To the design office,

We supply drones to survey and inspection firms, mostly from our catalogue. Customers who follow power lines and pipelines keep asking for longer flights than their battery machines give. Please design us an industrial quadcopter that runs on a hydrogen fuel cell. We expect to sell 100 a year.

It should carry 2 kg of camera or sensor under its front, on the quick coupling that our payloads already use: 32 mm in diameter, supplied at 48 V. Ready to fly, with gas but without payload, it may weigh 13.8 kg. The fuel cell is to deliver 1,400 W net to a 48 V supply. Customers want 90 minutes in the air. If the sums don't allow that, tell us plainly what they do allow.

Our filling points handle one cylinder only, so it has to fit: 5 litres at 35 MPa, 152 mm in diameter, 408 mm long with its neck, M18 x 1.5 thread, 2.9 kg.

The aircraft works outdoors all year, from -20 to 50 °C, in dust and rain, and should reach IP55.

Crews travel by van and set up at the roadside, often in gloves. The arms must fold, and the landing gear must come off, by hand and without tools. Nothing in the arms should need unplugging. The cylinder, and any battery, should also be changed by hand. The shelf in the vans leaves 550 mm of height.

This is a premium product. Cost matters, but it comes after mass and reliability. How and where things are made is up to you.

Regards,
Product manager, survey equipment

---

**What hover takes**

The brief allows 13.8 kg plus 2 kg, so I size for 15.8 kg, or 155 N. Each of the four rotors lifts 39 N in hover. I take twice that, 78 N, as the load on an arm.

Big, slow propellers save the most power. Mine measure 634 mm across: the blade pivots sit 19 mm from the shaft and the blades reach 298 mm further. On a 1,070 mm diagonal that leaves about 45 mm between the front and rear discs on each side. Hover needs an estimated 1.05 N m at 3,500 rpm, so the shafts take 4 x 1.05 x 367 = 1,540 W. Propellers of 500 mm would need about 1,540 x 634/500 = 1,950 W.

With motor losses and electronics I expect 1,900 W from the supply. The fuel cell gives 1,400 W, so a battery must add 500 W throughout. I choose 13 cells in series and two in parallel, 576 Wh. Of that, 490 Wh is usable, which lasts 59 minutes. The hydrogen lasts about 76. Ninety minutes would take 750 Wh from the battery as well as more gas, and the mass limit has no room for either.

The motors turn the propellers directly. They give 1.6 N m continuously and 2.8 N m at peak, against 1.05 in hover and 1.85 at full thrust. Full thrust is about 4 x 70 = 280 N, 1.8 times the take-off weight. Two 8 x 19 x 6 bearings carry each shaft. The lower one takes the thrust, and the upper one floats on a wave washer.

**Where the gas goes**

The cylinder and the fuel cell are the bulky pieces. Stacked under the belly, they would need 152 + 140 mm plus hangers and ground clearance. That lifts the body by more than 100 mm, and the aircraft no longer fits the 550 mm shelf. I lay the cylinder crosswise in front and hang the cell behind it. About the rotors' centre they nearly balance: 3.15 kg x 98 mm against 2.6 kg x 104 mm. The aircraft stands 480 mm high at the lidar's dome, and the folded arms stay below that.

Two straps with over-centre buckles draw the cylinder up against padded saddles. It comes out forward, so a payload deeper than about 80 mm has to come off first. The battery drops in from above and forms the back of the body. Two latches hold it, and springs lift it when they are released.

That opening decides the structure. A load-bearing skin is attractive, but the battery cuts away its top and the walls are only 1.5 mm thick at the rim. I put a metal frame inside instead: two bent side frames of 3.04 mm 6061 sheet, a keel, a screwed deck, a milled spar for each pair of arms and a bridge between the legs. The hull then keeps weather out and carries none of the arms' loads.

**A fold without play**

The front arm brings 78 N x 396 mm = 31 N m to its hinge. A cross-bolt would be the simplest lock, but 0.1 mm of play at 20 mm radius becomes 2 mm at the rotor. I use a 6 mm pin set to one side, and a threaded sleeve whose 8° cone squeezes both halves of the joint together. The price is 21 mm of travel on a 2 mm pitch: ten and a half turns an arm. Nothing senses a sleeve that is left half closed, so that goes on the pre-flight list. An arm that folds in flight drops the aircraft, so each joint also needs a sensor that keeps the motors from starting until its sleeve is home, but never stops them in flight. That need is missed so far: the sensor's place beside a sleeve that turns, and a sealed path for its lead, have still to be worked out.

The arm is a 28 x 25 mm carbon tube. Where it leaves the joint it sees 78 N x 350 mm = 27 N m, and its section modulus of 785 mm³ gives 35 MPa. Disc springs press the hinge's bronze bushes together, so that friction holds a folded arm. The leads run through the hinge and the tube, with 50 mm of slack in loose turns. Folding draws out 27 mm, so nothing is unplugged.

Each leg is a 22 mm carbon strut in a printed collet, closed by a winged collar. Standing at full weight, a leg carries 78 N. At the collet, 115 mm inboard of the skid, that is 9 N m, or 27 MPa in the strut. The weaker nylon socket still needs its own sum. Hard landings are still to be tested.

**Heat out, rain out**

Blowing outside air across the boards would be easy, but it brings in dust and water. A printed duct leads the air from two grilles at the nose, over the fins of a heat sink, and out through filtered rain traps in the sides. The boards sit below the sink in closed air. Each motor controller lies in the end of its arm tube and passes its heat through a slot to a finned aluminium cap in the propeller's inflow. Its temperature in hover at 50 °C has yet to be calculated. The cap and the motor housing are bonded on, so a failed controller costs a whole arm.

Foam or rubber seals close the rim, nose, lidar and battery plug. Sealant fills the front lead passages and has to be cut out when those leads are changed. The battery's bay is allowed to get wet, and drains.

The cell needs far more air: two 92 mm fans draw it down through the stack. Its inlet faces up under the belly and has no filter.

**Making a hundred**

At this volume I print most covers, housings and leg fittings in PA12 powder, which gives me hollow sections and hooks without tools. The hull is moulded in glass-filled nylon. Its core draws at 8° to the vertical, and the side walls carry 0.55° of draft and thicken toward the belly. The blades, 800 a year, are moulded in the same nylon, and the rubber caps and port covers are pressed. Spars, arm roots and stack end plates are milled; sleeves, knuckles and motor parts are turned. Sheet parts are laser-cut, and bent where needed. The two gimbal frames, with struts running in several directions, are sand-cast in A356 and machined only at their faces and holes.

I buy the cell pack, converter, regulator, battery cells, stators and magnets, bearings, tubes, sensors and fans.

Main battery leads are 10 AWG and each arm has a 14 AWG pair. The arms' power leads end in 4 mm bullets, which pass the 9 mm cable liners one at a time.

The frame is doweled together on the bench and lowered into the hull. Legs, arm roots and gimbal follow, then the power board. Arms and fuel cell are plugged in while that board is still open. Deck, cooler and upper shell close the body, and cylinder and battery go on last. The exhaust filters can only be reached with the upper shell off.

**What I tell the customer**

The model below still lacks the sensors at the sleeves, the stack's larger cells and stronger fans, the hood and filter at its inlet, and the hand connectors at the cylinder. All of them must be in before its release.

- Mass, 13.8 kg: missed. Airframe 6.6, battery 2.5, fuel cell 2.6, cylinder with regulator 3.15, gas 0.12 and cradle 0.5 come to about 15.5 kg.
- Payload, 2 kg: missed within 15.8 kg at take-off, where only 0.3 kg is left, and nothing once the changes I call for are in. The coupling has your payloads' 32 mm diameter, and 280 N of thrust is still 1.6 times the weight, but the aircraft would then leave the ground at 17.5 kg.
- Endurance, 90 minutes: missed. I expect 59 minutes at 15.8 kg, and less above it. With 2 kg, hover takes 1,900 x (17.5/15.8)^1.5 = 2,215 W, and 490 Wh at 815 W last 36 minutes. Mass, payload and time have no cheap cure: would you accept 36 minutes with 2 kg at 17.5 kg, or a lighter payload for longer? The changes I call for add, for 50 °C, some 1.37 x (1/0.84 - 1) = 0.26 kg in the cells, with fans, hood, filter, sensors and hand connectors still to come. Together they use up the 0.3 kg, so 59 minutes is at best a flight without payload, and the 36 will shrink.
- 1,400 W net at 48 V: not shown up to 45 °C, and with nothing to spare. The stack's 1,520 W less 52 W for fans and valves leaves 1,468 W, so the converter must be over 95 % efficient. That has to go into its specification and be tested. At 50 °C I expect 84 % of the stack's current, so it is missed there. The stack needs larger cells and stronger fans, to be sized for 50 °C and a filtered inlet; they add mass.
- -20 °C: to be tested. The stack has no heater and must be warmed under load before take-off. What serves as that load, and how much of the 490 Wh a cold battery gives, must be settled first.
- IP55: missed at the stack, whose unfiltered inlet is not proof against dust or driven rain; to be tested for the body, and for the arms, where water can reach the motors and the varnished controllers. The inlet needs a rain hood and a filter, whose area and pressure drop at 88 L/s have to be worked out together with the stronger fans.
- Height, 550 mm: met, at 480 mm.
- Cylinder and payload coupling: sizes met, at 152 x 408 mm with M18 x 1.5, and at 32 mm. The coupling's 48 V stays open: it comes straight from the bus, which ranges from 39 to 54.6 V. Do your payloads accept that, or must I add a regulator?
- Folding and leg removal without tools, with nothing unplugged: met, though the sleeves are slow. Use in gloves is to be tested, against the torque that a sleeve needs to hold 31 N m, which I have not worked out.
- Changing battery and cylinder by hand: to be tested in gloves for the battery, and missed so far for the cylinder, which is held by the gas hose and the pressure sensor's lead. These two need a self-sealing quick coupling and a plug that part by hand; neither is drawn. Latches and buckles need no tool, but a deep payload has to come off before the cylinder.
- 100 a year: the processes suit it. Cost: not costed, and the hull's mould is the item to watch.

One structural margin chose the alloy. With yaw control saturated I estimate 169 MPa in the side frames. 5052-H32 yields at 193, a factor of only 1.14. In 4 mm sheet it would reach 1.5, but add 0.1 kg and leave the legs' M4 screws just 3.7 mm of thread in the leg bridge. 6061-T6 yields at about 276, and 276/169 is a factor of 1.6 at the same thickness. It would crack if bent in that state, so the frames are bent in the softer T4 temper and then aged to T6. Their 3.2 mm bend radius is still tight, and the first frames are to be checked for cracks. Rounded reliefs ease the ends of the loaded flanges, but this needs a load test before anyone flies hard.

design.py (build123d, millimetres) builds the pieces and their assembly, and ends with product, the parts list, where each made piece names the folder of its shop programs. Its other words: bodies: what moves as one, the first standing still; joins: how the copies of a body hold; joints: a tree, each at 0 in the pose drawn; stops: copies that meet at the end of a range; cables: drawn only; order: each copy with the way it comes from, and how far; show: about six seconds of the product at work; yearly: how many are made in a year; spec: the ratings, loads, sizes and flows of such a product; drives: what moves each axis; tools: tool points with their payload; balances: it walks, flies, swims or balances. Part 1 of 6:

FILE: design.py
"""Folding industrial quadcopter with a hydrogen fuel cell. +x is its left, +y is aft, the skids stand on z = 0."""
import functools
import math
from bisect import bisect

from build123d import *


# ---- Body skin
HALF, WALL, SEAM = 63, 2, 0.3
EDGE_R, NOSE_R, BROW_R, KNEE_R, TAIL_R = 12, 9, 4, 50, 24
TOP, KNEE_Y, BACK_SLOPE = 451, -64, 17
BELLY_Z, BELLY_SLOPE, TAIL = 234, 13, 170  # the belly at y = 0; TAIL is measured along it
NOSE_Y, NOSE_Z, NOSE_LEAN, NOSE_HALF, CHEEK_DEPTH = -165, 390, 3, 38, 30
NOSE_SEAM_Y = -134
HULL_SEAM = [(-200, 335), (-158, 335), (NOSE_SEAM_Y, 325), (98, 370), (220, 342)]
BATTERY_SEAM = [(22, 355.3), (-38, 456)]
CAGE_SEAM = [(42, -10), (42, 68), (105, 99), (190, 99)]  # along the belly, above it
WINDOWS = [[(55, 27), (139, 27), (139, 48), (55, 48)], [(55, 57), (139, 57), (139, 91), (108, 91), (55, 67)]]
WINDOW_R, WINDOW_RIM, GUIDE_X = 4, 1.6, 52.4
DRAIN_AT, DRAIN_FALL, DRAIN_D, DRAIN_BORE, DRAIN_L, DRAIN_HOSE = (158.7, 3), 20, 6, 4, 20, (11, 61)  # at the heel; its hose ends aft of the fuel cell
GASKET_T, NOSE_BEAD, NOSE_STOP_D = 2 * SEAM, 0.85, 5.5  # foam on the hull's rim and in the nose seam, as squeezed; the nose cover stops on a pad round each screw
BULKHEAD, BULKHEAD_SEAL = (-8, -6), 2  # along the belly; foam on its edges, as squeezed, shuts the battery's bay off from the avionics
BLISTER_FOOT = [(-96, 436), (-68, 360), (-78, 342), (12, 360), (-29, 432)]
BLISTER_TOP = [(-89, 421), (-67, 361), (-64, 356), (-4, 369), (-30, 415)]
BLISTER, BLISTER_R, BLISTER_WALL, BLISTER_BACK, WEEP_D = 7, 3, 1.5, 1.2, 2.5  # it is a closed rain trap that drains at its foot
EXHAUST_SLOTS, EXHAUST_PITCH, EXHAUST_W, EXHAUST_RIB, EXHAUST_FROM = 5, 10, 5, 1.2, 28
EYEBROW_FOOT = [(-138, 421), (-30, 414), (-46, 448), (-138, 448)]
EYEBROW_TOP = [(-133, 431), (-56, 427), (-60, 435), (-133, 438)]
EYEBROW, EYEBROW_ROOT = 3, 5
GRILLE_Z, GRILLE_W, GRILLE_H, GRILLE_T, GRILLE_LEDGE = 383, 21, 88, 1.2, 1.5
GRILLE_BARB, FILTER_T = 0.5, 3
BUTTON_Y, BUTTON_D, BACK_GROOVES, BROW_SLOT_Y = -53, 12, (-44, -61), -152
LIDAR_Y, LIDAR_R, LIDAR_BASE_R, LIDAR_BASE_H, LIDAR_BODY_R, LIDAR_LUG = -113, 20, 25, 6, 21, 29
PLINTH_H, PLINTH_R, LIDAR_SEAL_BORE = 3, 34, 45  # an O-ring lies in the lidar's plinth
SCOOP_Y, SCOOP_W, SCOOP_L, SCOOP_DEPTH = -8, 64, 46, 4
RANGER_Y = -70
CAMERA_D, CAMERA_L, CAMERA_BOSS_D = 13, 10, 20
CHIN_LEAD_IN = 2  # a chin camera's lead leaves inboard of its axis, clear of the side frame's edge
BEACON_Y, BEACON_Z, PORT_Y, PORT_Z, PORT_W, PORT_H = -111, 416, -116, 344, 13, 20
PORT_RECESS, PORT_T, THROAT_Y, THROAT_WALL, TETHER_Y, TETHER_D = 1.2, 1.6, -2, 1.2, 7.3, 1.8  # behind the cover
THROAT, USB_MOUTH, USB_DEPTH = (7.2, 13), (2.56, 8.34), 6.2  # USB Type-C: the throat takes the largest plug body, 6.5 x 12.35
NOSE_SCREW_X, NOSE_SCREW_Z = 62, (341, 419)
SHELL_SCREWS = [(-109, 323), (-66, 331)]
CAGE_SCREWS = [(74, 304), (121, 314)]
STUB_RECESSES = [(-21, -10), (-21, 0), (-21, 10), (-13, 0)]
NOSE_LAND, TAIL_LAND = [(35, 270), (40, 330)], [(60, 99), (50, 111), (53, 137), (59, 150)]  # x and height of the blunt edge in which a fairing ends on the nose or the tail
FAIRING_WALL, FAIRING_ROOM, FAIRING_ROOM_Y = 1.5, (38, 37, 8), 1.5  # a fairing is hollow beside the arm root: width, height, radius
CHIN_W, CHIN_H, CHIN_Z, CHIN_T, CHIN_HOLE = 44, 26, 292, 1.5, 8
HULL_TILT, HULL_DRAFT, HULL_RIM = 8, 0.55, 1.5  # the hull's core draws up and aft
HULL_FILLET = WALL / 2  # round its side walls inside, at the roots of its camera bosses and in their seats
ROOT_OPENINGS = [(36, -155.1, 299.4, 16.6, 38.2, -11.2), (56, 177.3, 321.6, 22.8, 36.8, -9.7)]  # from x, y, z, width, height, turn
TAP_D, TAP_L, TAP_PILOT, TAP_CLEAR, BOSS_D = 2.9, 9.5, 2.3, 3.3, 8
M3_CLEAR, M4_CLEAR = 3.4, 4.5

# ---- Arms: hinge point, heading, length to the motor, drop to the motor, lean of the fold
FRONT = dict(hinge=(81, -169, 296), heading=-23, length=396, drop=37, lean=-13)
REAR = dict(hinge=(93, 196, 318), heading=30, length=332, drop=30, lean=8)
ARMS = [(FRONT, 1, 1), (FRONT, -1, -1), (REAR, 1, -1), (REAR, -1, 1)]  # kind, side, spin seen from above
ARM_NAMES = ["front left", "front right", "rear left", "rear right"]
DROOP, CANT, FOLD = 5.5, 4, 104
PROPELLER_ANGLES = (1, -1, -3, 3)
TUBE_D, TUBE_BORE, GLUE_GAP = 28, 25, 0.1
NOTCH_W, NOTCH_L, KEY_W = 4.2, 6, 4  # two notches in each end of a leg tube key it against twisting
SLOT_W, SLOT_L, SLOT_KEY_W = 10, 30, 9.8  # under an arm tube's outer end: it keys the motor housing and lets the controller's heat out
DOWEL_D, TUBE_DOWEL_X, TUBE_DOWEL_L, TUBE_DRAIN_X = 3, 75, 4, -175  # a dowel clocks the tube on its knuckle
PIN_D, PIN_OFFSET, PIN_HEAD_D, PIN_HEAD_H = 6, 15, 9, 2.5
PIN_SOCKET, PIN_SOCKET_DEPTH, PIN_PILOT, PIN_PILOT_DEPTH = 4.05, 3.5, 4.1, 4.5  # an ISO 2936 key of 4 holds the pin while its screw is turned
DISC_D, DISC_BORE, DISC_STACK = 12.5, 6.2, 2.3  # three disc springs press the fold's bushes with 660 N, so that a folded arm stays
BUSH_D, BUSH_L, BUSH_FLANGE_D, BUSH_FLANGE = 8, 10, 12, 1
LUG_R, LUG_HALF, LUG_END, EAR_R, EAR_CORNER, END_PLAY = 6.5, 10, 11, 7, 6, 0.2
LUG_GROOVES, LUG_GROOVE_W, LUG_GROOVE_DEPTH, LUG_GROOVE_FROM = (-5.5, 0, 5.5), 3.175, 1.2, 5  # between the ribs on the lug's back
LOCK_R, LOCK_FLAT, LOCK_CONE, CONE_START, TONGUE_END, TONGUE_HALF = 17.5, 8, 8, 15, 25, 12
FLARE_AT, FLARE_R, FLARE_D, FLARE_ARC = (1.5, 14), 8, 9.525, 85  # the leads bend round this when the arm folds
THREAD_D, THREAD_PITCH, THREAD_START, KNUCKLE_END, RELIEF_D = 32, 2, 28, 46, 29
SPIGOT_L, SPIGOT_BORE, CABLE_BORE = 34, 21, 12
LINER_D, LINER_BORE, LINER_L, LINER_SEAT = 10, 9, 48, 10.2
LINER_PLUG_L = 10  # sealant round the leads shuts a front liner off from the avionics
POWER_LANE, THROTTLE_LANE, COAX_LANE = (3.4, 1.75, -1.7), (2.5, 1.5, 1.9), (1.8, -1.5, 1.9)  # an arm's leads: diameter, beside and above its axis
ROOT_FACE, ROOT_SHOULDER, ROOT_FOOT, ROOT_HALF, ROOT_SHANK, ROOT_R = -8.4, -15, -44, 18, 9, 4
ROOT_SCREW, ROOT_CBORE, ROOT_GRIP = 12, 8, 6
ROOT_DOWELS, ROOT_DOWEL_L, DOWEL_HOLE, DOWEL_CLEAR = [(-5.5, -7.5), (-5.5, 7.5)], 10, 5, 3.1  # two dowels locate a root on its spar, through the side frame
SHROUD_END, SHROUD_EDGE = 11, 7.5
SLEEVE_R, SLEEVE_START, SLEEVE_END, SLEEVE_TAPER, SLEEVE_TRAVEL, SLEEVE_PLAY = 20, 12, 54, 6, 21, 0.1
DRAG_X, DRAG_CORD, DRAG_GROOVE_W, DRAG_GROOVE_DEPTH = 50, 1.5, 2, 1.2  # an O-ring on the tube keeps the sleeve from shaking loose
FLUTES, FLUTE_D, FLUTE_DEPTH, FLUTE_START = 28, 6.35, 0.5, 18
SPAR_H, SPAR_WEB, SPAR_END, SPAR_R, SPAR_FACE, SPAR_HALF = 40, 6, 9, 5, 10, 56.4  # spars
POD_L, POD_GAP, POD_VENTS, POD_VENT_PITCH = 68, 2, 8, 5.5
SOCKET_MOUTH, SOCKET_END, CLAMP_END, BARREL_R = -47, -17, -29, 17.5
MOUTH = [(SOCKET_MOUTH, 18.5, 17.5), (-43, 21, 18.5), (-34, 21.5, 18.5), (-26, 20, 17.9), (-15, 17, 17)]  # the socket's swelling: x, half width, half height
FOOT_R, BARREL_END, BARREL_END_R, POST_BLEND = 6, 24, 12, 4
HOUSING_WALL, HOUSING_FLOOR, HOUSING_ROOM_END, INSERT_BOSS_D, INSERT_BOSS_H = 3.5, 13.5, 18, 8.4, 8.5  # the housing is hollow beyond the tube's stop
CLAMP_GAP, CLAMP_SCREW_X, CLAMP_SCREW_Y, CLAMP_BOSS_D = 0.6, -32.5, 17.3, 8.4
LIMITER_D, LIMITER_L, CLAMP_WASHER_D, CLAMP_WASHER_T = 4.5, 10, 7, 0.5  # steel sleeves take the clamp screws' preload past the nylon
HOUSING_DOWEL_X, HOUSING_DOWEL_L = -27, 6  # the housing is bonded to the tube and pinned through its wall
FIN_R, FIN_ROOT_R, FINS, FIN_T, FIN_GAP = 20.5, 15.5, 4, 1.2, 1.5
FRONT_POST = [(9.5, 20.5, 18.5), (22, 21, 18.3), (34, 22, 17.6), (44, 24.3, 15.4), (54, 27, 12.4), (64, 27.7, 11.4), (85, 28.1, 10.5), (107, 28.5, 9.7)]  # z, x, radius
FRONT_POST_ROOM = [(HOUSING_FLOOR, 20.5, 15), (34, 21.5, 14), (44, 24, 12), (56, 26.5, 8)]
REAR_POST_X, REAR_POST_R, REAR_POST_TOP, CAP_R, CAP_TOP_R, CAP_TOP = 18, 20, 55, 21.2, 19.8, 100
LAMP_Z, LAMP_W, LAMP_H, LAMP_T, LAMP_X = 29, 9, 25, 4, 41
ESC_TAIL, ESC_HEAD, ESC_W, BOARD_T, ESC_RING_L, ESC_NOTCH, ESC_FLOAT, ESC_STOP_D = -83, 60, 21, 1.6, 6, 2, 0.3, 22
SPREADER_L, SPREADER_W, SPREADER_FLAT, GAP_FILLER_W, FET_H = 44, 14, 2.3, 12.5, 1
ESC_INLET_X, ESC_PHASE_X, ESC_LAMP_X = -70, 55, 45  # wire pads and the lamp's socket, along the board

# ---- Motors, z = 0 at the top of the can
MOTOR_R, BASE_TOP, BASE_PLATE, BASE_RIM, BASE_BOTTOM, BASE_WINDOW_R = 39.5, 9.5, 3, 1.5, 0.5, 35.5
POST_R, POST_SHOULDER_R, POST_END = 12, 14, -15
BEARING_D, BEARING_W, SHAFT_D, BEARING_STEP = 19, 6, 8, 17
SEAT_D, FLOAT_D, JOURNAL_D, PRELOAD_GAP = BEARING_D - 0.008, BEARING_D + 0.01, SHAFT_D + 0.005, 1  # the upper bearing floats on a wave washer
STATOR_R, STATOR_TOP, STATOR_H, STATOR_SLOTS, COIL_HEAD = 35, -1, 12, 24, 2.5
AIR_GAP, MAGNETS, MAGNET_H = 0.4, 28, 14
YOKE_R, YOKE_BORE_R, YOKE_H = 39, 37.5, 19.5
BELL_TOP, BELL_RIM, BELL_BOTTOM, BELL_HUB_R, BELL_BOSS_R = -17, -21, -23.5, 25, 5.5
BELL_POCKET_RS, BELL_POCKET_DEPTH, BELL_POCKET_CORNER, BELL_BEAM = (8, 24.5), 4, 3.5, 12  # the bell is pocketed either side of the beam that takes the blade screws
RIM_CHAMFER = 0.3
SHAFT_HEAD_D, SHAFT_HEAD_H, SHAFT_TOP = 12, 2, 9.2
BELL_BORE, YOKE_GAP = SHAFT_D + 0.03, 0.03  # room for retaining compound
SPACER_D, SPACER_BORE, SHAFT_WASHER_T = 11, 8.1, 1.5
MOUNT_SQUARE, LEAD_X, LEAD_D = 26, 20, 8
HUB_T, PIVOT_R, HUB_END_R, HUB_MID_R, WASHER_T, WAVE_GAP = 2.28, 19, 8, 11, 0.5, 1
EYE_R, EYE_T, PIVOT_D, PIVOT_BORE, PIVOT_PLAY = 10.5, 7, 8, 4.2, 0.2
BLADE_LAND, BLADE_NECK, NECK_LAND = 0.9, 40, 3.2  # the neck is square and as thick as a mould allows, and ramps up to the eye: 24 MPa in hover, 38 at full thrust
BLADE = [(1, 10, -10, 0, 0, 4.4), (14, 10.5, -12, 0, 0, 4.4), (26, 13, -19, 2, -4.5, 4.4), (42, 16, -28, 4, -11, 4.4), (58, 18, -31, 4.5, -11.5, 4.2),
         (100, 18, -29, 6, -7.5, 3.6), (160, 16, -25, 7.5, -2, 3), (220, 13, -21, 9, 3, 2.4), (268, 10, -17.5, 10.5, 7, 2), (282, 7, -17, 10.5, 7.5, 1.8),
         (292, -2, -18, 6.5, 5, 1.6), (298, -12, -19, 2, 1.5, 1.3)]  # span, leading y, trailing y, leading z, trailing z, thickness

# ---- Legs
SKID_X, SKID_Z, SKID_TOE, SKID_L, SKID_D, SKID_BORE = 210, 13, 4, 326, 20, 18
LEG_Y, LEG_SPLAY, LEG_D, LEG_BORE, LEG_START, LEG_END = 9, 34, 22, 20, 14, 246
TEE_L, TEE_H, TEE_WALL, TEE_FLARE, TEE_SPIGOT = 42, 40, 2, 18, 46
COLLAR_START, COLLAR_END, COLLAR_R, LEG_SOCKET_END, LEG_SOCKET_R = 203, 229, 17.5, 292, 21
WING_START, WING_SPAN, WING_W, WING_H = 205, 44, 16, 12
COLLET_D, COLLET_PITCH, COLLET_THREAD, COLLET_TIP, COLLET_CONE, COLLET_SLIT = 28, 3, 214, 205, 10, 1.2  # the collar's cone closes four jaws on the strut
COLLET_DEPTH, COLLET_PLAY, COLLAR_RIDGE = 1.1, 0.2, 214.7  # a trapezoidal thread, sintered with the pieces
COLLAR_TRAVEL, SOCKET_NOSE_R = 4, 15.7  # what is left of the collar's travel closes the jaws by 1.4 more; its skirt covers the gap
JAW_STUD_Z, JAW_STUD_H, JAW_STUD_D, JAW_HOLE_D = 208.5, 0.8, 3.8, 4.2  # studs on two jaws click into holes in the strut, and the collar shuts them in
LEG_SCREWS, LEG_SCREW_H, LEG_FLANGE, LEG_FLANGE_H, LEG_GRIP = (-30, 24), 30, 8, 30, 5.4
LEG_SHOULDER_R, LEG_SHOULDER = 19, [(59.5, 2, 25), (66, 9.5, -2)]  # where the socket grows out of its flange, measured along the belly and above it
LEG_TIE_Y, LEG_TIE_H, LEG_TIE_L, LEG_KEY_L = 6, 17, 25, 30  # a third screw, from inside, holds the leg against splaying
BARREL_NUT_D, BARREL_NUT_L, BARREL_NUT_DEPTH = 8, 20, 8.5
BRIDGE_HALF, BRIDGE_T, BRIDGE_CHEEK, BRIDGE_Y, BRIDGE_FOOT, BRIDGE_ARCH, BRIDGE_TOP, BRIDGE_R = 57, 5.5, (-36, 30), -7.8, 10, 21, 45, 5
BRIDGE_CHEEK_T = 4.7  # between a side frame and the battery
BRIDGE_EAR = (-9, 15)  # below the arch a cheek only takes the tie screw and the cable seal
SKID_CAP_R, SKID_CAP_L, SKID_CAP_END, SKID_CAP_GRIP = 13, 20, 4, 0.15

# ---- Frame and avionics, measured along the belly and above it
KEEL_T, KEEL_HALF, KEEL_FROM, KEEL_TO, KEEL_WING, KEEL_WING_HALF = 1.52, 43, -128, 128, (-106, 40), 51.5
FRAME_X, FRAME_T, FRAME_BEND = 60.1, 3.04, 3.2
FRAME_FOOT, FOOT_EDGE, FRAME_STUD_X, FRAME_STUDS = (-90, 38), 42.5, 47, (-84, -56, -18, 32)
FRAME_LIP, LIP_EDGE, DECK_SCREW_X, DECK_SCREWS, DECK_HALF = (-110, -42), 44.5, 50.3, (-104, -80, -50), 55
FRAME_RELIEF_R = 5  # round reliefs where lift and yaw load the ends of foot and lip
FRAME_TABS = [(8.5, 47.5), (105, 145)]  # between these heights the front and the rear tab bend in to their spars
FRAME_UNDER, FRAME_OVER = [(44, 15), (44, 96), (90, 114.5), (108, 114.5), (125, 105)], [(66, 150), (-5, 118), (-35, 48.5)]
FRAME_WINDOWS = [(13, 80, 30), (-62, 28.5, 22)]
RAIL_X, RAIL_T, RAIL_DEPTH, RAIL_SCREWS = 30, 7.94, 11, (-88, 8, 119)
STACK_X, STACK_Y, STACK_MID = 37, 35, -82
POWER_H, DECK_GAP, DECK_T, SINK_GAP = 10, 40, 1.52, 40
POWER_W, POWER_L = 88, 84
FLIGHT_W, FLIGHT_L, FLIGHT_X, FLIGHT_Y, BOBBIN_H, BOBBIN_STUD = 60, 56, 25, 23, 8, 6
RADIO_PORT_X, BEACON_PORT_Y, COMPASS_PORT_Y, BATTERY_PORT_Y = 12.5, -8, 1.5, 11.5  # sockets on the flight controller's edges; the button's lies opposite the battery's
# Sockets on the power board: the arms' are those on the left
BATTERY_AT, FUEL_CELL_AT, FLIGHT_AT, COMPUTER_AT, PAYLOAD_AT = (-9, 20), (15, 32), (0, 4), (38, -8), (-38, -8)
ARM_POWER_AT, ARM_SIGNAL_AT = {"front": (20, -28), "rear": (29, 22)}, {"front": (28, -28), "rear": (29, 11.5)}
BULLET_PITCH, BULLET_H = 7.2, 10  # heavy leads end in 4 mm bullets, which pass liners and grommets one by one; plus is a socket and minus a pin
SINK_BASE, SINK_FINS, SINK_FIN_T, SINK_FIN_H, SINK_FIN_L, SINK_PITCH = 3, 11, 1.5, 17, 68, 5.55
COOLER, COOLER_H, COOLER_PITCH, COOLER_Y, COOLER_BORE = 60, 20, 50, -4, 55
COOLER_LEAD_AT, COOLER_GROMMET_D, HEAD_ROOM_D, HEAD_ROOM_H = (-33, 19.5), 5, 6.6, 1.5
HOOD_WALL, HOOD_LAND, TRUNK_LAND, TRUNK_X, TRUNK_W, TRUNK_H = 1.2, 4, 3, 33, 22, 32  # the duct that leads outside air past the avionics
PLENUM_HALF, PLENUM_L, PLENUM_H, OUTFALL_L, OUTFALL_H, FILTER_LAP = 54, 68, 18, 44, 15, 1.3
THICK_FOAM, THICK_FITTED, THIN_FOAM, THIN_FITTED = 5, 3.7, 3, 2  # gaskets, free and squeezed
COMPUTER_Y, RADIO_Y, MODULE_H = -2, 32, 9
OUTLET_Y, OUTLET_W, OUTLET_L, OUTLET_FLANGE, OUTLET_REBATE, SOCKET_H = 20, 30, 14, 4, 2, 12  # the battery's socket is flush with its floor; the aircraft has the blades
BLADE_X, BLADE_W, BLADE_T, BLADE_H = 9, 8, 1.5, 8
TUNNEL_X, TUNNEL_Z, TUNNEL_W, MAIN_LEAD_D, MAIN_LEAD_X, MAIN_LEAD_Z = 37.5, 9, 6.9, 5.5, 5.45, 9.3  # leads that run aft under the leg bridge
SIGNAL_LANE, CAMERA_LANE, CABLE_SEAL_Y, CABLE_SEAL_SQUEEZE = (5, 12.5), (30, 13.5), -7.5, 2
GROMMET_X, GROMMET_Y, GROMMET_D, GROMMET_BORE = 15, -20, 16, 12
CELL_LANE, CAN_LANE = (4, 2.3, 0.5), (2.5, 0, 4)  # the fuel cell's leads in the sealed grommet: diameter, x, y

# ---- Battery
CASE_HALF, CASE_FROM, CASE_TO, CASE_FLOOR, CASE_TOP, CASE_R = 52, -2, 130, 16, 159, 6
CASE_WALL, CASE_BASE, LID_WALL = 1.5, 2.2, 1.5  # the floor, and the wall behind the grip ribs, are the thicker
GRIP_Y, GRIP_L, GRIP_W, GRIP_DEPTH, GRIP_RIBS = 78, 56, 3, 0.8, (34, 42, 62, 70, 78)
LATCH_Y, LATCH_W, LATCH_T, LATCH_ROOT, LATCH_BARB, LATCH_ROOM = 118, 14, 3.2, 54, 2, 3
EJECT_X, EJECT_Y, EJECT_D, EJECT_WIRE, EJECT_L, EJECT_FREE = 47.6, 63, 8, 1, 12.5, 19  # two springs raise the battery 4 when it is unlatched
GUIDE_PLAY, PACK_W, PACK_L, PACK_FLOOR = 0.3, 77, 123, 38
HANDLE_Y, HANDLE_Z, HANDLE_X, HANDLE_FLOOR, HANDLE_BAR, HANDLE_TIP_R, HANDLE_SWING = 2, 181, 47, 166, 146, 6, 93
HANDLE_WALL = 2  # its arms and its bar are channels
CELL_D, CELL_L = 21.4, 71  # a buffer pack that lasts about an hour in hover, less than the hydrogen

# ---- Gimbal mount: place of a left damper and its lean
GIMBAL_SCREW_X, GIMBAL_SCREW_Z, GIMBAL_SPIGOT, GIMBAL_SPACER_L = 22, 311, 10, 30
GIMBAL_EYE_R, GIMBAL_EYE_L, GIMBAL_GATE_D, CAST_STOCK = 5.5, 6, 7, 1.5
DAMPERS = [((53, -284, 266), (9, 10)), ((52, -174, 237), (-15, 24))]
DAMPER_D, DAMPER_H, DAMPER_PAD, DAMPER_STUD = 15, 13, 4, 14
GIMBAL_Y, GIMBAL_Z, GIMBAL_R, GIMBAL_FOOT, GIMBAL_TOP = -222, 259, 19, -5, 19
COUPLING_R, COUPLING_TOP, COUPLING_LEAD_Z = 16, 6, 11.5  # two screws hold the coupling in its bore

# ---- Hydrogen cylinder and its cradle
TANK_Y, TANK_Z, TANK_R, TANK_HALF, TANK_DOME, NECK_D, NECK_END = -79, 101, 76, 139, 55, 30, 214
HANGER_X, HANGER_W, HANGER_T, HANGER_BAR, HANGER_BAR_H, HANGER_SCREW = 64, 63, 4, 12, 8, 21
SADDLE_W, SADDLE_T, SADDLE_PAD, SADDLE_ANGLE, STRAP_W, STRAP_T = 22, 3, 1, 21, 20, 1.5
SADDLE_LIP, SADDLE_LIP_T = 4, 3  # keeps the strap on its saddle
TRAY_Z, TRAY_T, TRAY_HALF, TRAY_FRONT, TRAY_BACK, TRAY_LIP, TRAY_BEND, TRAY_SCREWS = 231, 1.9, 74, -116, -44, 12, 2, (-103, -58)

# ---- Fuel cell
CELL_Y, CELL_Z, CORE_HALF, CORE_W = 123, 128, 85, 90
PLATE_W, PLATE_H, PLATE_T, GRID_DEPTH, GRID_RIB, GRID_R, GRID_COLUMNS, GRID_ROWS = 114, 67, 15, 11, 2.4, 2.2, 5, 4  # thickness and depth
GRID_FLOOR = 2  # under the pockets that seat no tie rod's nut
TIE_Y, TIE_Z, GAS_PORT_Y, CELL_HANGER_Y = 48, 24.3, 33.75, 22.5
TIE_SPRINGS, BONDED_SEAL_T = 6, 1  # spring washers keep 1.5 kN in each tie rod as the gaskets set
SEAL_D, SEAL_CORD, SEAL_DEPTH = 9, 1.5, 1.15  # O-rings round the gas ports
DUCT_H, DUCT_WALL, FAN, FAN_H, FAN_HOLES, FAN_X = 34.5, 2, 92, 38, 82.5, 47
PLENUM_WALL = 1.4  # round the room between the cells and their fans
BOX_D, BOX_WALL, CONVERTER_Z, FAN_LEAD_X = 22, 1.6, -22, 44
HAT_T, HAT_W, HAT_TOP, HAT_FLAT, HAT_ANGLE, HAT_BEND = 2.28, 20, 187, 72, 62, 3
INSULATOR_L, INSULATOR_W, INSULATOR_T = 65, 19, 4  # a bar on each end plate holds the hangers clear of the cells, and its edge keeps the cells down on the duct's ledge
CHANNELS, CHANNEL_W, CHANNEL_PITCH, TIE_SLEEVE = 33, 2.8, 5, (5.2, 4.2)


def sin(angle):
    return math.sin(math.radians(angle))


def cos(angle):
    return math.cos(math.radians(angle))


def tan(angle):
    return math.tan(math.radians(angle))


# ---- Frames in which pieces are drawn and placed
BELLY = Pos(0, 0, BELLY_Z) * Rot(-BELLY_SLOPE, 0, 0)
NOSE = Pos(0, NOSE_Y, NOSE_Z) * Rot(-NOSE_LEAN, 0, 0)
HULL_MOULD = Rot(-HULL_TILT, 0, 0)
TANK = Pos(0, TANK_Y, TANK_Z)
CELL = Pos(0, CELL_Y, CELL_Z)
STACK = BELLY * Pos(0, STACK_MID, 0)
ALONG_X, FLIP = Rot(0, 90, 0), Rot(180, 0, 0)
UP, DOWN = (Align.CENTER, Align.CENTER, Align.MIN), (Align.CENTER, Align.CENTER, Align.MAX)
SIDES = (1, -1)
KEEL_FACE = WALL + KEEL_T
DECK_Z = WALL + POWER_H + BOARD_T + DECK_GAP
SINK_Z = DECK_Z + DECK_T + SINK_GAP
COOLER_Z = SINK_Z + SINK_BASE + SINK_FIN_H
HOOD_FOOT, HOOD_ROOF = SINK_Z + SINK_BASE + THICK_FITTED, COOLER_Z + COOLER_H + THICK_FITTED
PLENUM_Z = HOOD_ROOF + HOOD_WALL + PLENUM_H / 2
FILTER_SEAT = [size + 2 * (FILTER_LAP + GLUE_GAP) for size in (OUTFALL_L, OUTFALL_H)]
CLAMP_SEAT, CLAMP_BORE = LIMITER_L - CLAMP_GAP, TUBE_D + GLUE_GAP
CHEEK_ANGLE = math.degrees(math.atan2(CHEEK_DEPTH, HALF - NOSE_HALF))
HUB_GAP = EYE_T + 2 * WASHER_T + WAVE_GAP
BLADE_Z = BELL_BOTTOM - HUB_T - WASHER_T - EYE_T / 2
SPACER_L = BASE_TOP - POST_END - 2 * BEARING_W
SPAR_SEAT = ROOT_FOOT - FRAME_T
LATCH_TOP = WINDOWS[1][2][1]
FLOAT_FLOOR = BASE_TOP - BEARING_W - PRELOAD_GAP
EARS = [(-ROOT_HALF, -LUG_HALF - BUSH_FLANGE), (LUG_HALF + BUSH_FLANGE + END_PLAY, ROOT_HALF)]


def at(frame, x=0, y=0, z=0):
    return tuple((frame * Pos(x, y, z)).position)


def way(frame, x=0, y=0, z=1):
    return tuple(((frame * Pos(x, y, z)).position - frame.position).normalized())


def facing(point, normal):
    return Location(Plane(point, z_dir=normal))


def belly_z(y):
    return BELLY_Z - y * tan(BELLY_SLOPE)


def on_belly(points):
    """Points given along and above the belly, as y and z."""
    return [at(BELLY, 0, y, z)[1:] for y, z in points]


def hull_wall(y, z):
    """The hull's side wall grows thicker toward the belly, by the draft of its core."""
    peak = HULL_SEAM[3]
    return HULL_RIM + ((peak[0] - y) * sin(HULL_TILT) + (peak[1] - z) * cos(HULL_TILT)) * tan(HULL_DRAFT)


def arm_frame(kind, side):
    """At the hinge, x along the arm, z up."""
    x, y, z = kind["hinge"]
    return Pos(side * x, y, z) * Rot(0, 0, 90 - side * (90 - kind["heading"])) * Rot(0, DROOP, 0)


def hinge_frame(kind, side, spin):
    """At the hinge, x along the arm, y toward the side to which it folds, z along the pin."""
    return arm_frame(kind, side) * Rot(spin * kind["lean"] + 90 * (1 - spin), 0, 0)


def tip_frame(kind, side, spin):
    """On the tube's axis over the motor, canted so that thrust helps yaw."""
    return arm_frame(kind, side) * Pos(kind["length"], 0, 0) * Rot(spin * CANT, 0, 0)


def motor_frame(kind, side, spin):
    return tip_frame(kind, side, spin) * Rot(0, -DROOP, 0) * Pos(0, 0, -kind["drop"])


def arms_of(kind):
    return [arm for arm in ARMS if arm[0] is kind]


def leg_frame(side):
    """At the tee, z up the strut, x outward."""
    return Pos(side * SKID_X, LEG_Y, SKID_Z) * Rot(0, 0, 90 - 90 * side) * Rot(0, -LEG_SPLAY, 0)


def skid_frame(side):
    """At the tee, z aft along the skid, which toes out, and x toward the strut."""
    along, strut = Vector(-side * sin(SKID_TOE), cos(SKID_TOE), 0), Vector(way(leg_frame(side)))
    return Location(Plane(leg_frame(side).position, x_dir=strut - along * strut.dot(along), z_dir=along))


def strut_frame(side):
    """At the tee, z up the strut, y aft in the plane of strut and skid."""
    along, strut = Vector(way(skid_frame(side))), Vector(way(leg_frame(side)))
    return Location(Plane(leg_frame(side).position, x_dir=along.cross(strut), z_dir=strut))


def cheek_frame(side):
    """On the corner face of the nose, z outward, y up."""
    return NOSE * Pos(side * (NOSE_HALF + HALF) / 2, CHEEK_DEPTH / 2, 0) * Rot(0, 0, side * CHEEK_ANGLE) * Rot(90, 0, 0)


def side_frame(side, y, z, out=0):
    """On the side wall, z outward, y up."""
    return Pos(side * (HALF + out), y, z) * Rot(0, 0, side * 90) * Rot(90, 0, 0)


def back_frame(y):
    """On the sloping back, z outward."""
    return Pos(0, y, TOP - (y - KNEE_Y) * tan(BACK_SLOPE)) * Rot(-BACK_SLOPE, 0, 0)


def damper_frames():
    return [Pos(side * x, y, z) * Rot(pitch, side * roll, 0) for (x, y, z), (pitch, roll) in DAMPERS for side in SIDES]


def camera_frames(x, y, z, look):
    return [facing((side * x, y, z), (side * look[0], look[1], look[2])) for side in SIDES]


BROW_CAMERAS = camera_frames(52, -151, 440, (0.74, -0.62, 0.25))
HUMP_CAMERAS = camera_frames(59, -42, 445, (0.75, 0.45, 0.5))
CHIN_CAMERAS = camera_frames(42, -135, 262.5, (0, -sin(HULL_TILT), -cos(HULL_TILT)))
TAIL_CAMERAS = camera_frames(54, 160, 197, (0.4, 0.35, -0.85))
PILOT_CAMERA = NOSE * Pos(0, -1.5, 51) * Rot(90, 0, 0)
DRAIN = Pos(at(BELLY, 0, *DRAIN_AT)) * Rot(-90 - DRAIN_FALL, 0, 0)
PORTS = [side_frame(side, PORT_Y, PORT_Z) for side in SIDES]
COMPASS = NOSE * Pos(0, WALL, 25) * Rot(-90, 0, 0)
EJECTORS = [BELLY * Pos(side * EJECT_X, EJECT_Y, CASE_FLOOR - EJECT_L) for side in SIDES]
GROMMET = BELLY * Pos(GROMMET_X, GROMMET_Y, 0)
LIDAR = Pos(0, LIDAR_Y, TOP + PLINTH_H)
LIDAR_LUGS = [LIDAR * Rot(0, 0, 45 + 90 * k) * Pos(LIDAR_LUG, 0, 0) for k in range(4)]
RADARS = [NOSE * Pos(0, WALL, -8) * Rot(-90, 0, 0), *(side_frame(side, -112, 383, -WALL) * FLIP for side in SIDES)]
GIMBAL_SCREWS = [Pos(at(NOSE, side * GIMBAL_SCREW_X, 0, GIMBAL_SCREW_Z - NOSE_Z)) * Rot(90, 0, 0) for side in SIDES]
PORT_PANEL = NOSE * Pos(0, 0, CHIN_Z - NOSE_Z) * Rot(90, 0, 0)
PORT_LEAD = Pos(PORT_PANEL.position) * Rot(90, 0, 0)
TRUNK_AXIS = Vector(at(STACK, 0, 0, HOOD_FOOT + TRUNK_H / 2))
TRUNK_MOUTHS = [Pos(side * TRUNK_X, NOSE_SEAM_Y - GASKET_T, TRUNK_AXIS.Z + (TRUNK_AXIS.Y - NOSE_SEAM_Y + GASKET_T) * tan(BELLY_SLOPE)) * Rot(-90, 0, 0) for side in SIDES]  # on the nose cover's back, z aft
OUTFALLS = [STACK * Pos(side * (PLENUM_HALF + GLUE_GAP), 0, PLENUM_Z) * Rot(0, 0, side * 90) * Rot(90, 0, 0) for side in SIDES]  # where the duct meets the shell, z outward
HOOD_DRAIN = Pos(0, POWER_L / 2, HOOD_FOOT + HOOD_WALL + DRAIN_BORE / 2) * Rot(-90, 0, 0)  # in the avionics' coordinates, z aft
STACK_HOLES = [(x * STACK_X, y * STACK_Y) for x in SIDES for y in SIDES]
FLIGHT_HOLES = [(x * FLIGHT_X, y * FLIGHT_Y) for x in SIDES for y in SIDES]
COMPUTER_HOLES = [(x * 4.5 * SINK_PITCH, COMPUTER_Y + y * 10) for x in SIDES for y in SIDES]
RADIO_HOLES = [(x * 1.5 * SINK_PITCH, RADIO_Y) for x in SIDES]
CONVERTER_HOLES = [(x * 72, y * 28) for x in SIDES for y in SIDES]
CONVERTER = Pos(0, PLATE_W / 2 + DUCT_WALL + BOX_D - BOX_WALL, CONVERTER_Z) * Rot(90, 0, 0)  # in the fuel cell's coordinates
MOUNT_HOLES = [(x * MOUNT_SQUARE / 2, y * MOUNT_SQUARE / 2) for x in SIDES for y in SIDES]
FAN_SCREWS = [(side * FAN_X + x * FAN_HOLES / 2, y * FAN_HOLES / 2) for side in SIDES for x in SIDES for y in SIDES]


# ======== Shapes that several pieces share
def polygon(points):
    """A polygon that faces up, whichever way round its points run."""
    area = sum(a[0] * b[1] - a[1] * b[0] for a, b in zip(points, [*points[1:], points[0]]))
    return Face(Wire.make_polygon([(*p, 0) for p in (points if area > 0 else points[::-1])]))


def turned(points, axis=Axis.Z):
    """A solid of revolution from (radius, place along the axis) points."""
    with BuildPart() as part:
        with BuildSketch(Plane.XZ) as profile:
            add(polygon(points if axis == Axis.Z else [(along, r) for r, along in points]))
        revolve(profile.sketch, axis)
    return part.part


def across(points, inset=0, half=2 * HALF):
    """A side-view polygon drawn right through the body."""
    with BuildPart() as part:
        with BuildSketch(Plane.YZ) as profile:
            add(polygon(points))
            if inset:
                offset(amount=-inset, kind=Kind.INTERSECTION)
        extrude(profile.sketch, half, both=True)
    return part.part


def block(xs, ys, zs):
    return Solid.make_box(xs[1] - xs[0], ys[1] - ys[0], zs[1] - zs[0], Plane((xs[0], ys[0], zs[0])))


def peg(frame, d, start, end):
    """A cylinder along a frame's z."""
    return Solid.make_cylinder(d / 2, end - start, Plane(frame * Pos(0, 0, start)))


def slab(width, length, height, radius=2):
    with BuildPart() as part:
        with BuildSketch():
            RectangleRounded(width, length, radius)
        extrude(amount=height)
    return part.part


def blind_hole(d, depth):
    """Along +z, with the drill's point."""
    return turned([(0, 0), (d / 2, 0), (d / 2, depth), (0, depth + 0.3 * d)])


def strut(a, b, width, height):
    """An oval bar from a to b."""
    along = Vector(b) - Vector(a)
    with BuildPart() as part:
        with BuildSketch(Plane(a, x_dir=along.cross(Vector(0, 0, 1)), z_dir=along)) as section:
            Ellipse(width / 2, height / 2)
        extrude(section.sketch, along.length)
    return part.part


def eased(rows, places):
    """The rows at other places along their first column, on curves that never overshoot them."""
    firsts = [row[0] for row in rows]
    rates = [[(v - u) / (b[0] - a[0]) for u, v in zip(a, b)] for a, b in zip(rows, rows[1:])]
    slopes = [rates[0], *([2 * p * q / (p + q) if p * q > 0 else 0 for p, q in zip(a, b)] for a, b in zip(rates, rates[1:])), rates[-1]]
    out = []
    for share in places:
        x = firsts[0] + (firsts[-1] - firsts[0]) * share
        k = min(bisect(firsts, x), len(firsts) - 1) - 1
        h = firsts[k + 1] - firsts[k]
        t = (x - firsts[k]) / h
        out.append([(1 + 2 * t) * (1 - t) ** 2 * a + t * (1 - t) ** 2 * h * p + t * t * (3 - 2 * t) * b + t * t * (t - 1) * h * q for a, b, p, q in zip(rows[k], rows[k + 1], slopes[k], slopes[k + 1])])
    return out


# ======== Body
@functools.cache
def skin(inset=0, side_wall=None):
    """The wedge of the body, or the room inside it."""
    heel, rise = on_belly([(TAIL, 0), (TAIL, 100)])
    lean = (rise[0] - heel[0]) / (rise[1] - heel[1])
    crown_z = (TOP - (heel[0] - lean * heel[1] - KNEE_Y) * tan(BACK_SLOPE)) / (1 + lean * tan(BACK_SLOPE))
    crown = (heel[0] + lean * (crown_z - heel[1]), crown_z)
    ahead, half = NOSE_Y - 40, HALF - (side_wall or inset)
    with BuildPart() as part:
        with BuildSketch(Plane.YZ) as side:
            add(polygon([(ahead, belly_z(ahead)), heel, crown, (KNEE_Y, TOP), (ahead, TOP)]))
            for corner, radius in ((heel, EDGE_R + 2), (crown, TAIL_R), ((KNEE_Y, TOP), KNEE_R)):
                fillet(side.vertices().sort_by_distance((*corner, 0))[0], radius)
            if inset:
                offset(amount=-inset)
        extrude(side.sketch, half, both=True)
        fillet([e for e in part.edges() if abs(e.center().X) > half - 0.1 and e.center().Y > ahead + 10], EDGE_R - inset)
        wide = HALF + 10
        deep = CHEEK_DEPTH * (wide - NOSE_HALF) / (HALF - NOSE_HALF)
        with BuildSketch(Plane(NOSE)) as plan:
            add(polygon([(-NOSE_HALF, 0), (NOSE_HALF, 0), (wide, deep), (wide, 420), (-wide, 420), (-wide, deep)]))
            fillet(plan.vertices().group_by(Axis.Y)[0], NOSE_R)
            if inset:
                offset(amount=-inset)
        extrude(plan.sketch, 300, both=True, mode=Mode.INTERSECT)
        front = [f for f in part.faces() if f.normal_at().Y < -0.5]
        rim = [e for f in front for e in f.edges()]
        fillet([e for e in rim if sum(e.is_same(other) for other in rim) == 1], BROW_R - inset)
    return part.part


def below_seam(inset):
    return across([*HULL_SEAM, (HULL_SEAM[-1][0], 100), (HULL_SEAM[0][0], 100)], inset)


def ahead_of_battery(inset):
    return across([*HULL_SEAM[:3], *BATTERY_SEAM, (BATTERY_SEAM[1][0], 500), (HULL_SEAM[0][0], 500)], inset)


def battery_back(inset):
    return across([BATTERY_SEAM[0], *HULL_SEAM[3:], (HULL_SEAM[-1][0], 500), (BATTERY_SEAM[1][0], 500), BATTERY_SEAM[1]], inset)


def cage_zone(inset):
    return across(on_belly([*CAGE_SEAM, (CAGE_SEAM[-1][0], CAGE_SEAM[0][1])]), inset)


def nose_zone(inset):
    """All ahead of the nose seam, but for the seat of the lidar."""
    with BuildPart() as part:
        add(block((-100, 100), (-250, NOSE_SEAM_Y - inset), (300, 500)))
        add(peg(LIDAR, 2 * (PLINTH_R + 0.5 + inset), -14 - inset, 50), mode=Mode.SUBTRACT)
    return part.part


def camera_boss(frame, depth=CAMERA_L + 1, flare=1.5):
    r = CAMERA_BOSS_D / 2
    return frame * turned([(0, -depth), (r + flare, -depth), (r - 1, -1), (r - 2, 0), (0, 0)])


def camera_seat(frame, depth=CAMERA_L + 6):
    return [peg(frame, CAMERA_D + 2 * GLUE_GAP, -CAMERA_L, 6), peg(frame, CAMERA_D - 5, -depth, 0)]


def shell_screw_frames(places):
    return [side_frame(side, y, z) for y, z in places for side in SIDES]


def nose_screw_frames():
    return [Pos(side * NOSE_SCREW_X, NOSE_SEAM_Y, z) * Rot(90, 0, 0) for z in NOSE_SCREW_Z for side in SIDES]


def leg_screw_frames():
    return [BELLY * side_frame(side, y, LEG_SCREW_H) for side in SIDES for y in LEG_SCREWS]


def leg_tie_frames():
    return [BELLY * side_frame(side, LEG_TIE_Y, LEG_TIE_H) for side in SIDES]


def rail_screw_frames():
    return [BELLY * Pos(side * RAIL_X, y, 0) * FLIP for side in SIDES for y in RAIL_SCREWS]


def root_opening(side, start, y, z, width, height, turn):
    with BuildPart() as part:
        for x, grow in ((start, 0), (HALF + 2, 0.6)):
            with BuildSketch(Plane.YZ.offset(side * x)):
                with Locations((y, z)):
                    RectangleRounded(width + grow, height + grow, 2 + grow / 2, turn)
        loft(ruled=True)
    return part.part


@functools.cache
def hull_room():
    """The inside of the hull, drafted for its core."""
    low, high = 150, 400
    half = lambda level: HALF - hull_wall(*at(HULL_MOULD, 0, 0, level)[1:])
    with BuildPart() as part:
        extrude(Plane(HULL_MOULD * Rot(90, 0, 0)) * polygon([(-half(low), low), (half(low), low), (half(high), high), (-half(high), high)]), 300, both=True)
        add(skin(WALL, HULL_RIM - 0.3), mode=Mode.INTERSECT)
        walls, mouth = part.faces().sort_by(Axis.X), part.faces().filter_by(Plane(HULL_MOULD)).sort_by(Axis.Z)[-1]
        fillet([edge for wall in (walls[0], walls[-1]) for edge in wall.edges() if edge not in mouth.edges()], HULL_FILLET)
    return part.part


def chin_seat(frame):
    r = CAMERA_D / 2 + GLUE_GAP
    with BuildPart() as part:
        add(turned([(0, 1), (r + 0.12, 1), (r, -CAMERA_L), (4, -CAMERA_L), (3.9, -CAMERA_L - WALL), (0, -CAMERA_L - WALL)]))
        fillet(part.edges().filter_by(GeomType.CIRCLE).group_by(Axis.Z)[1].sort_by(SortBy.RADIUS)[-1], HULL_FILLET)
    return frame * part.part

def chin_boss(frame):
    r = CAMERA_D / 2 + WALL
    with BuildPart() as part:
        add(turned([(0, 0), (r - 0.3, 0), (r + 1, -3.7), (r + 0.2, -3.7), (r, -CAMERA_L - WALL), (0, -CAMERA_L - WALL)]))
        fillet(part.faces().sort_by(Axis.Z)[0].edges(), HULL_FILLET + WALL)
    return frame * part.part


def side_holes():
    return [*(peg(frame, TAP_CLEAR, -4, 2) for frame in shell_screw_frames(SHELL_SCREWS + CAGE_SCREWS)), *(peg(frame, M4_CLEAR, -4, 2) for frame in leg_screw_frames() + leg_tie_frames())]


def hull_moulding():
    """The hull before it is drilled."""
    with BuildPart() as part:
        add(skin())
        add([peg(frame, BOSS_D, -1, 1) for frame in shell_screw_frames(SHELL_SCREWS)])
        with BuildSketch(*[Plane(frame).offset(-1) for frame in shell_screw_frames(CAGE_SCREWS)]) as bosses:  # these run down to the seam
            with Locations((0, -6)):
                SlotCenterToCenter(12, BOSS_D, rotation=90)
        extrude(bosses.sketch, 2)
        add(hull_room(), mode=Mode.SUBTRACT)
        add([chin_boss(frame) for frame in CHIN_CAMERAS])
        fillet(part.edges(Select.NEW), HULL_FILLET)
        add(below_seam(0), mode=Mode.INTERSECT)
        add(cage_zone(0), mode=Mode.SUBTRACT)
        add([root_opening(side, *opening) for opening in ROOT_OPENINGS for side in SIDES], mode=Mode.SUBTRACT)
        add([*side_holes(), *(chin_seat(frame) for frame in CHIN_CAMERAS)], mode=Mode.SUBTRACT)
    return part.part


def hull_drillings():
    """Frames with z outward, and diameters."""
    return [*((frame, M4_CLEAR) for frame in rail_screw_frames() if frame.position.Y < CAGE_SEAM[0][0]), *((frame, GIMBAL_SPIGOT + 0.5) for frame in GIMBAL_SCREWS),
            (PORT_LEAD, CHIN_HOLE), (GROMMET * FLIP, GROMMET_D)]


def make_hull():
    with BuildPart() as part:
        add(hull_moulding())
        add([peg(frame, d, -4, 4) for frame, d in hull_drillings()], mode=Mode.SUBTRACT)
    return part.part


def between_lands(edge, y):
    """The strip of the nose or the tail that lies between the left and the right fairing."""
    with BuildPart() as part:
        with BuildSketch(Plane.XZ.offset(-y)) as strip_of_skin:
            add(polygon([*edge, *((-x, z) for x, z in edge[::-1])]))
        extrude(strip_of_skin.sketch, 20, both=True)
    return part.part


def root_fairing(kind, side, spin):
    frame = hinge_frame(kind, side, spin)
    with BuildPart() as part:
        for x, shift, width, height, radius in ((-48, 0, 44, 54, 12), (-30, 2, 45, 48, 10), (ROOT_FACE - 0.6, 2, 45, 41, 6)):
            with BuildSketch(Plane(frame * Pos(x, shift, 0) * ALONG_X)):
                RectangleRounded(height, width, radius)
        loft()
        add(skin(), mode=Mode.SUBTRACT)
        add(below_seam(0), mode=Mode.INTERSECT)
        room = frame * Pos(ROOT_FOOT, FAIRING_ROOM_Y, 0) * Location(Plane.YZ) * slab(*FAIRING_ROOM[:2], ROOT_SHOULDER - ROOT_FOOT - 2 * GLUE_GAP - FAIRING_WALL, FAIRING_ROOM[2])
        add(room - skin(-FAIRING_WALL), mode=Mode.SUBTRACT)
        with BuildSketch(Plane(frame * Pos(ROOT_FACE - 0.6, 2, 0) * ALONG_X)) as shroud:  # covers the tongue up to the sleeve
            RectangleRounded(41, 45, 6)
            with Locations((0, SHROUD_EDGE - 2)):
                Rectangle(50, 30, align=(Align.CENTER, Align.MIN), mode=Mode.SUBTRACT)
        extrude(shroud.sketch, SHROUD_END - ROOT_FACE + 0.6)
        for outline, length in ((root_shank(), ROOT_FOOT - ROOT_SHOULDER - 8), (root_head(), 30)):
            with BuildSketch(Plane(frame * Pos(ROOT_SHOULDER - 2 * GLUE_GAP, 0, 0) * Location(Plane.YZ))) as pocket:
                add(outline)
                offset(amount=2 * GLUE_GAP)
            extrude(pocket.sketch, length, mode=Mode.SUBTRACT)
        if kind is FRONT:
            add([peg(arm_frame(kind, side) * Rot(spin * kind["lean"], 0, 0) * Pos(x, y, 0), 4.5, 20, 40) for x, y in STUB_RECESSES], mode=Mode.SUBTRACT)
            add(between_lands(NOSE_LAND, NOSE_Y), mode=Mode.SUBTRACT)
        else:
            recess = frame * Pos(-27, 0, 0) * Rot(-90, 0, 0)
            add(peg(recess, 7 + 2 * FAIRING_WALL, 18 - FAIRING_WALL, 23))
            add([peg(recess, 7, 18, 27), BELLY * between_lands(TAIL_LAND, TAIL)], mode=Mode.SUBTRACT)
    return part.part


def make_front_left_fairing():
    return root_fairing(*ARMS[0])


def make_front_right_fairing():
    return root_fairing(*ARMS[1])


def make_rear_left_fairing():
    return root_fairing(*ARMS[2])


def make_rear_right_fairing():
    return root_fairing(*ARMS[3])


def screw_tab(frame, start, end):
    """A tab behind the hull's side wall, with the boss for a screw; it reaches from start to end along the frame's y."""
    wall = hull_wall(*at(frame, 0, min(start, end))[1:])
    with BuildPart() as part:
        with BuildSketch(Plane(frame).offset(-wall)) as tab:
            with Locations((0, (start + end) / 2)):
                RectangleRounded(BOSS_D + 4, abs(end - start), 3)
        extrude(tab.sketch, -WALL)
        with BuildSketch(Plane(frame).offset(-1)) as root:
            with Locations((0, end - math.copysign(1.5, end))):
                Rectangle(BOSS_D - 2, 3)
        extrude(root.sketch, -WALL)
        add(peg(frame, BOSS_D - 1, -TAP_L, -wall))
        add(peg(frame, TAP_PILOT, -TAP_L - 1, 0), mode=Mode.SUBTRACT)
    return part.part


def window_cut(points, grow, start, end):
    with BuildPart() as part:
        with BuildSketch(Plane.YZ.offset(start)) as window:
            add(polygon(points))
            fillet(window.vertices(), WINDOW_R)
            if grow:
                offset(amount=grow)
        extrude(window.sketch, end - start)
    return BELLY * part.part


def make_tail_cage():
    """Keel of the tail, with the windows through which the battery shows and is unlatched."""
    with BuildPart() as part:
        add(skin())
        add(skin(WALL), mode=Mode.SUBTRACT)
        add([camera_boss(frame) for frame in TAIL_CAMERAS])
        for start, end in ((GUIDE_X, HALF - 1), (1 - HALF, -GUIDE_X)):
            add([window_cut(window, WINDOW_RIM, start, end) for window in WINDOWS])
        for side in SIDES:  # feet of the battery and catches for its latches
            xs = sorted((side * (KEEL_HALF + 1), side * (HALF - 7)))
            add([BELLY * block(xs, (y - 4, y + 4), (1.5, CASE_FLOOR - 0.4)) for y in (50, CASE_TO - 8)])
            with BuildSketch(Plane(BELLY * Pos(0, LATCH_Y, 0) * Rot(90, 0, 0))) as catch:
                add(polygon([(side * x, z) for x, z in ((GUIDE_X, LATCH_TOP), (HALF - 1, LATCH_TOP), (HALF - 1, CAGE_SEAM[-1][1]), (GUIDE_X + 3, CAGE_SEAM[-1][1]), (GUIDE_X, LATCH_TOP + 2))]))
            extrude(catch.sketch, LATCH_W / 2 + 2, both=True)
        add([cut for frame in EJECTORS for cut in (peg(frame, EJECT_D + 0.6, -2, 0), peg(frame, EJECT_D - 2 * EJECT_WIRE - GLUE_GAP, 0, 2), peg(frame, EJECT_D - 3 * EJECT_WIRE, 2, 8))])
        add(cage_zone(0), mode=Mode.INTERSECT)
        add(peg(DRAIN, DRAIN_D, 0, DRAIN_L) - skin(WALL))
        add([screw_tab(frame, 6, -17) for frame in shell_screw_frames(CAGE_SCREWS)])
        add([window_cut(window, 0, -HALF - 5, HALF + 5) for window in WINDOWS], mode=Mode.SUBTRACT)
        guide = CASE_TO + GUIDE_PLAY
        with BuildSketch(*[Plane(BELLY * Pos(side * 19, 0, 0) * Location(Plane.YZ)) for side in SIDES]) as posts:  # rear guides of the battery
            add(polygon([(guide, 22), (TAIL - 1, 22), (TAIL - 1, 88), (150, 100), (141, 150), (guide + 2.5, 150), (guide, 144)]))
        extrude(posts.sketch, 1.5, both=True)
        with BuildSketch(Plane(BELLY * Pos(0, TAIL, 59) * Rot(90, 0, 0))) as back:
            with Locations((-38, 0), (0, 0), (38, 0)):
                RectangleRounded(20, 62, WINDOW_R)
        extrude(back.sketch, 4, both=True, mode=Mode.SUBTRACT)
        add([cut for frame in TAIL_CAMERAS for cut in camera_seat(frame)], mode=Mode.SUBTRACT)
        add([peg(frame, M4_CLEAR, -4, 4) for frame in rail_screw_frames()], mode=Mode.SUBTRACT)
        add(peg(DRAIN, DRAIN_BORE, -4, DRAIN_L), mode=Mode.SUBTRACT)
    return part.part


def raised_panel(side, foot, top, start, end):
    """It swells from one side-view polygon at x = start to another at x = end, with a round shoulder."""
    with BuildPart() as part:
        for share, rise in ((0, 0), (0.5, 0.7), (1, 1)):
            with BuildSketch(Plane.YZ.offset(side * (start + (end - start) * rise))) as section:
                add(polygon([(ya + (yb - ya) * share, za + (zb - za) * share) for (ya, za), (yb, zb) in zip(foot, top)]))
                fillet(section.vertices(), BLISTER_R)
        loft()
    return part.part


def blister(side):
    """The raised panel behind the exhaust slots."""
    return raised_panel(side, BLISTER_FOOT, BLISTER_TOP, HALF - 1.5, HALF + BLISTER)


def eyebrow(side):
    """The ridge from the brow's camera to the hump."""
    return raised_panel(side, EYEBROW_FOOT, EYEBROW_TOP, HALF - EYEBROW_ROOT, HALF + EYEBROW)


def rain_trap(side):
    """The room inside a blister."""
    with BuildPart() as part:
        for points, x in ((BLISTER_FOOT, HALF - 1.5), (BLISTER_TOP, HALF + BLISTER)):
            with BuildSketch(Plane.YZ.offset(side * (x - BLISTER_WALL))):
                add(polygon(points))
                offset(amount=-WALL, kind=Kind.INTERSECTION)
        loft(ruled=True)
        add(block((WALL - BLISTER_BACK - HALF, HALF - WALL + BLISTER_BACK), (NOSE_Y, TAIL), (0, TOP)), mode=Mode.SUBTRACT)
    return part.part


@functools.cache
def head():
    """Everything above the hull and ahead of the battery, before it is parted at the nose seam."""
    with BuildPart() as part:
        add(skin())
        add([blister(side) for side in SIDES])
        add([eyebrow(side) for side in SIDES])
        add([peg(side_frame(side, BEACON_Y, BEACON_Z), 13, -1, 1.2) for side in SIDES])
        add(ahead_of_battery(0) - below_seam(-GASKET_T), mode=Mode.INTERSECT)
        add(skin(WALL) & across([(-200, 300), (BATTERY_SEAM[0][0] - 2.4, 300), *((y - 2.4, z) for y, z in BATTERY_SEAM), (-200, 470)]), mode=Mode.SUBTRACT)
        add([camera_boss(frame) for frame in [*BROW_CAMERAS, PILOT_CAMERA]])
        add([camera_boss(frame, 16, 5) for frame in HUMP_CAMERAS])
        add([peg(frame, BOSS_D, -TAP_L, 3) for frame in nose_screw_frames()])
        add([peg(frame, BOSS_D, 2, 14) & skin(WALL / 2) for frame in nose_screw_frames()])  # so that the counterbores don't break through
        add([cut for frame in [*BROW_CAMERAS, PILOT_CAMERA] for cut in camera_seat(frame)], mode=Mode.SUBTRACT)
        add([cut for frame in HUMP_CAMERAS for cut in camera_seat(frame, 22)], mode=Mode.SUBTRACT)
    return part.part


def exhaust_frame(side):
    """At the top of the blister's raked front edge."""
    (y0, z0), (y1, z1) = BLISTER_FOOT[:2]
    return Pos(side * (HALF + BLISTER - BLISTER_WALL - EXHAUST_W / 2 - 0.2), y0, z0) * Rot(math.degrees(math.atan2(y1 - y0, z0 - z1)), 0, 0)


def lidar_plinth():
    """It flares into the roof."""
    with BuildPart() as part:
        with BuildSketch(Plane.XZ) as profile:
            with BuildLine():
                Polyline((PLINTH_R, -PLINTH_H), (PLINTH_R, -PLINTH_H - 1), (0, -PLINTH_H - 1), (0, 0), (LIDAR_BASE_R + 2, 0))
                RadiusArc((LIDAR_BASE_R + 2, 0), (PLINTH_R, -PLINTH_H), -12)
            make_face()
        revolve(profile.sketch, Axis.Z)
    return LIDAR * part.part


BULKHEAD_HALF, BULKHEAD_FOOT = BRIDGE_HALF - BULKHEAD_SEAL, BRIDGE_TOP + BULKHEAD_SEAL
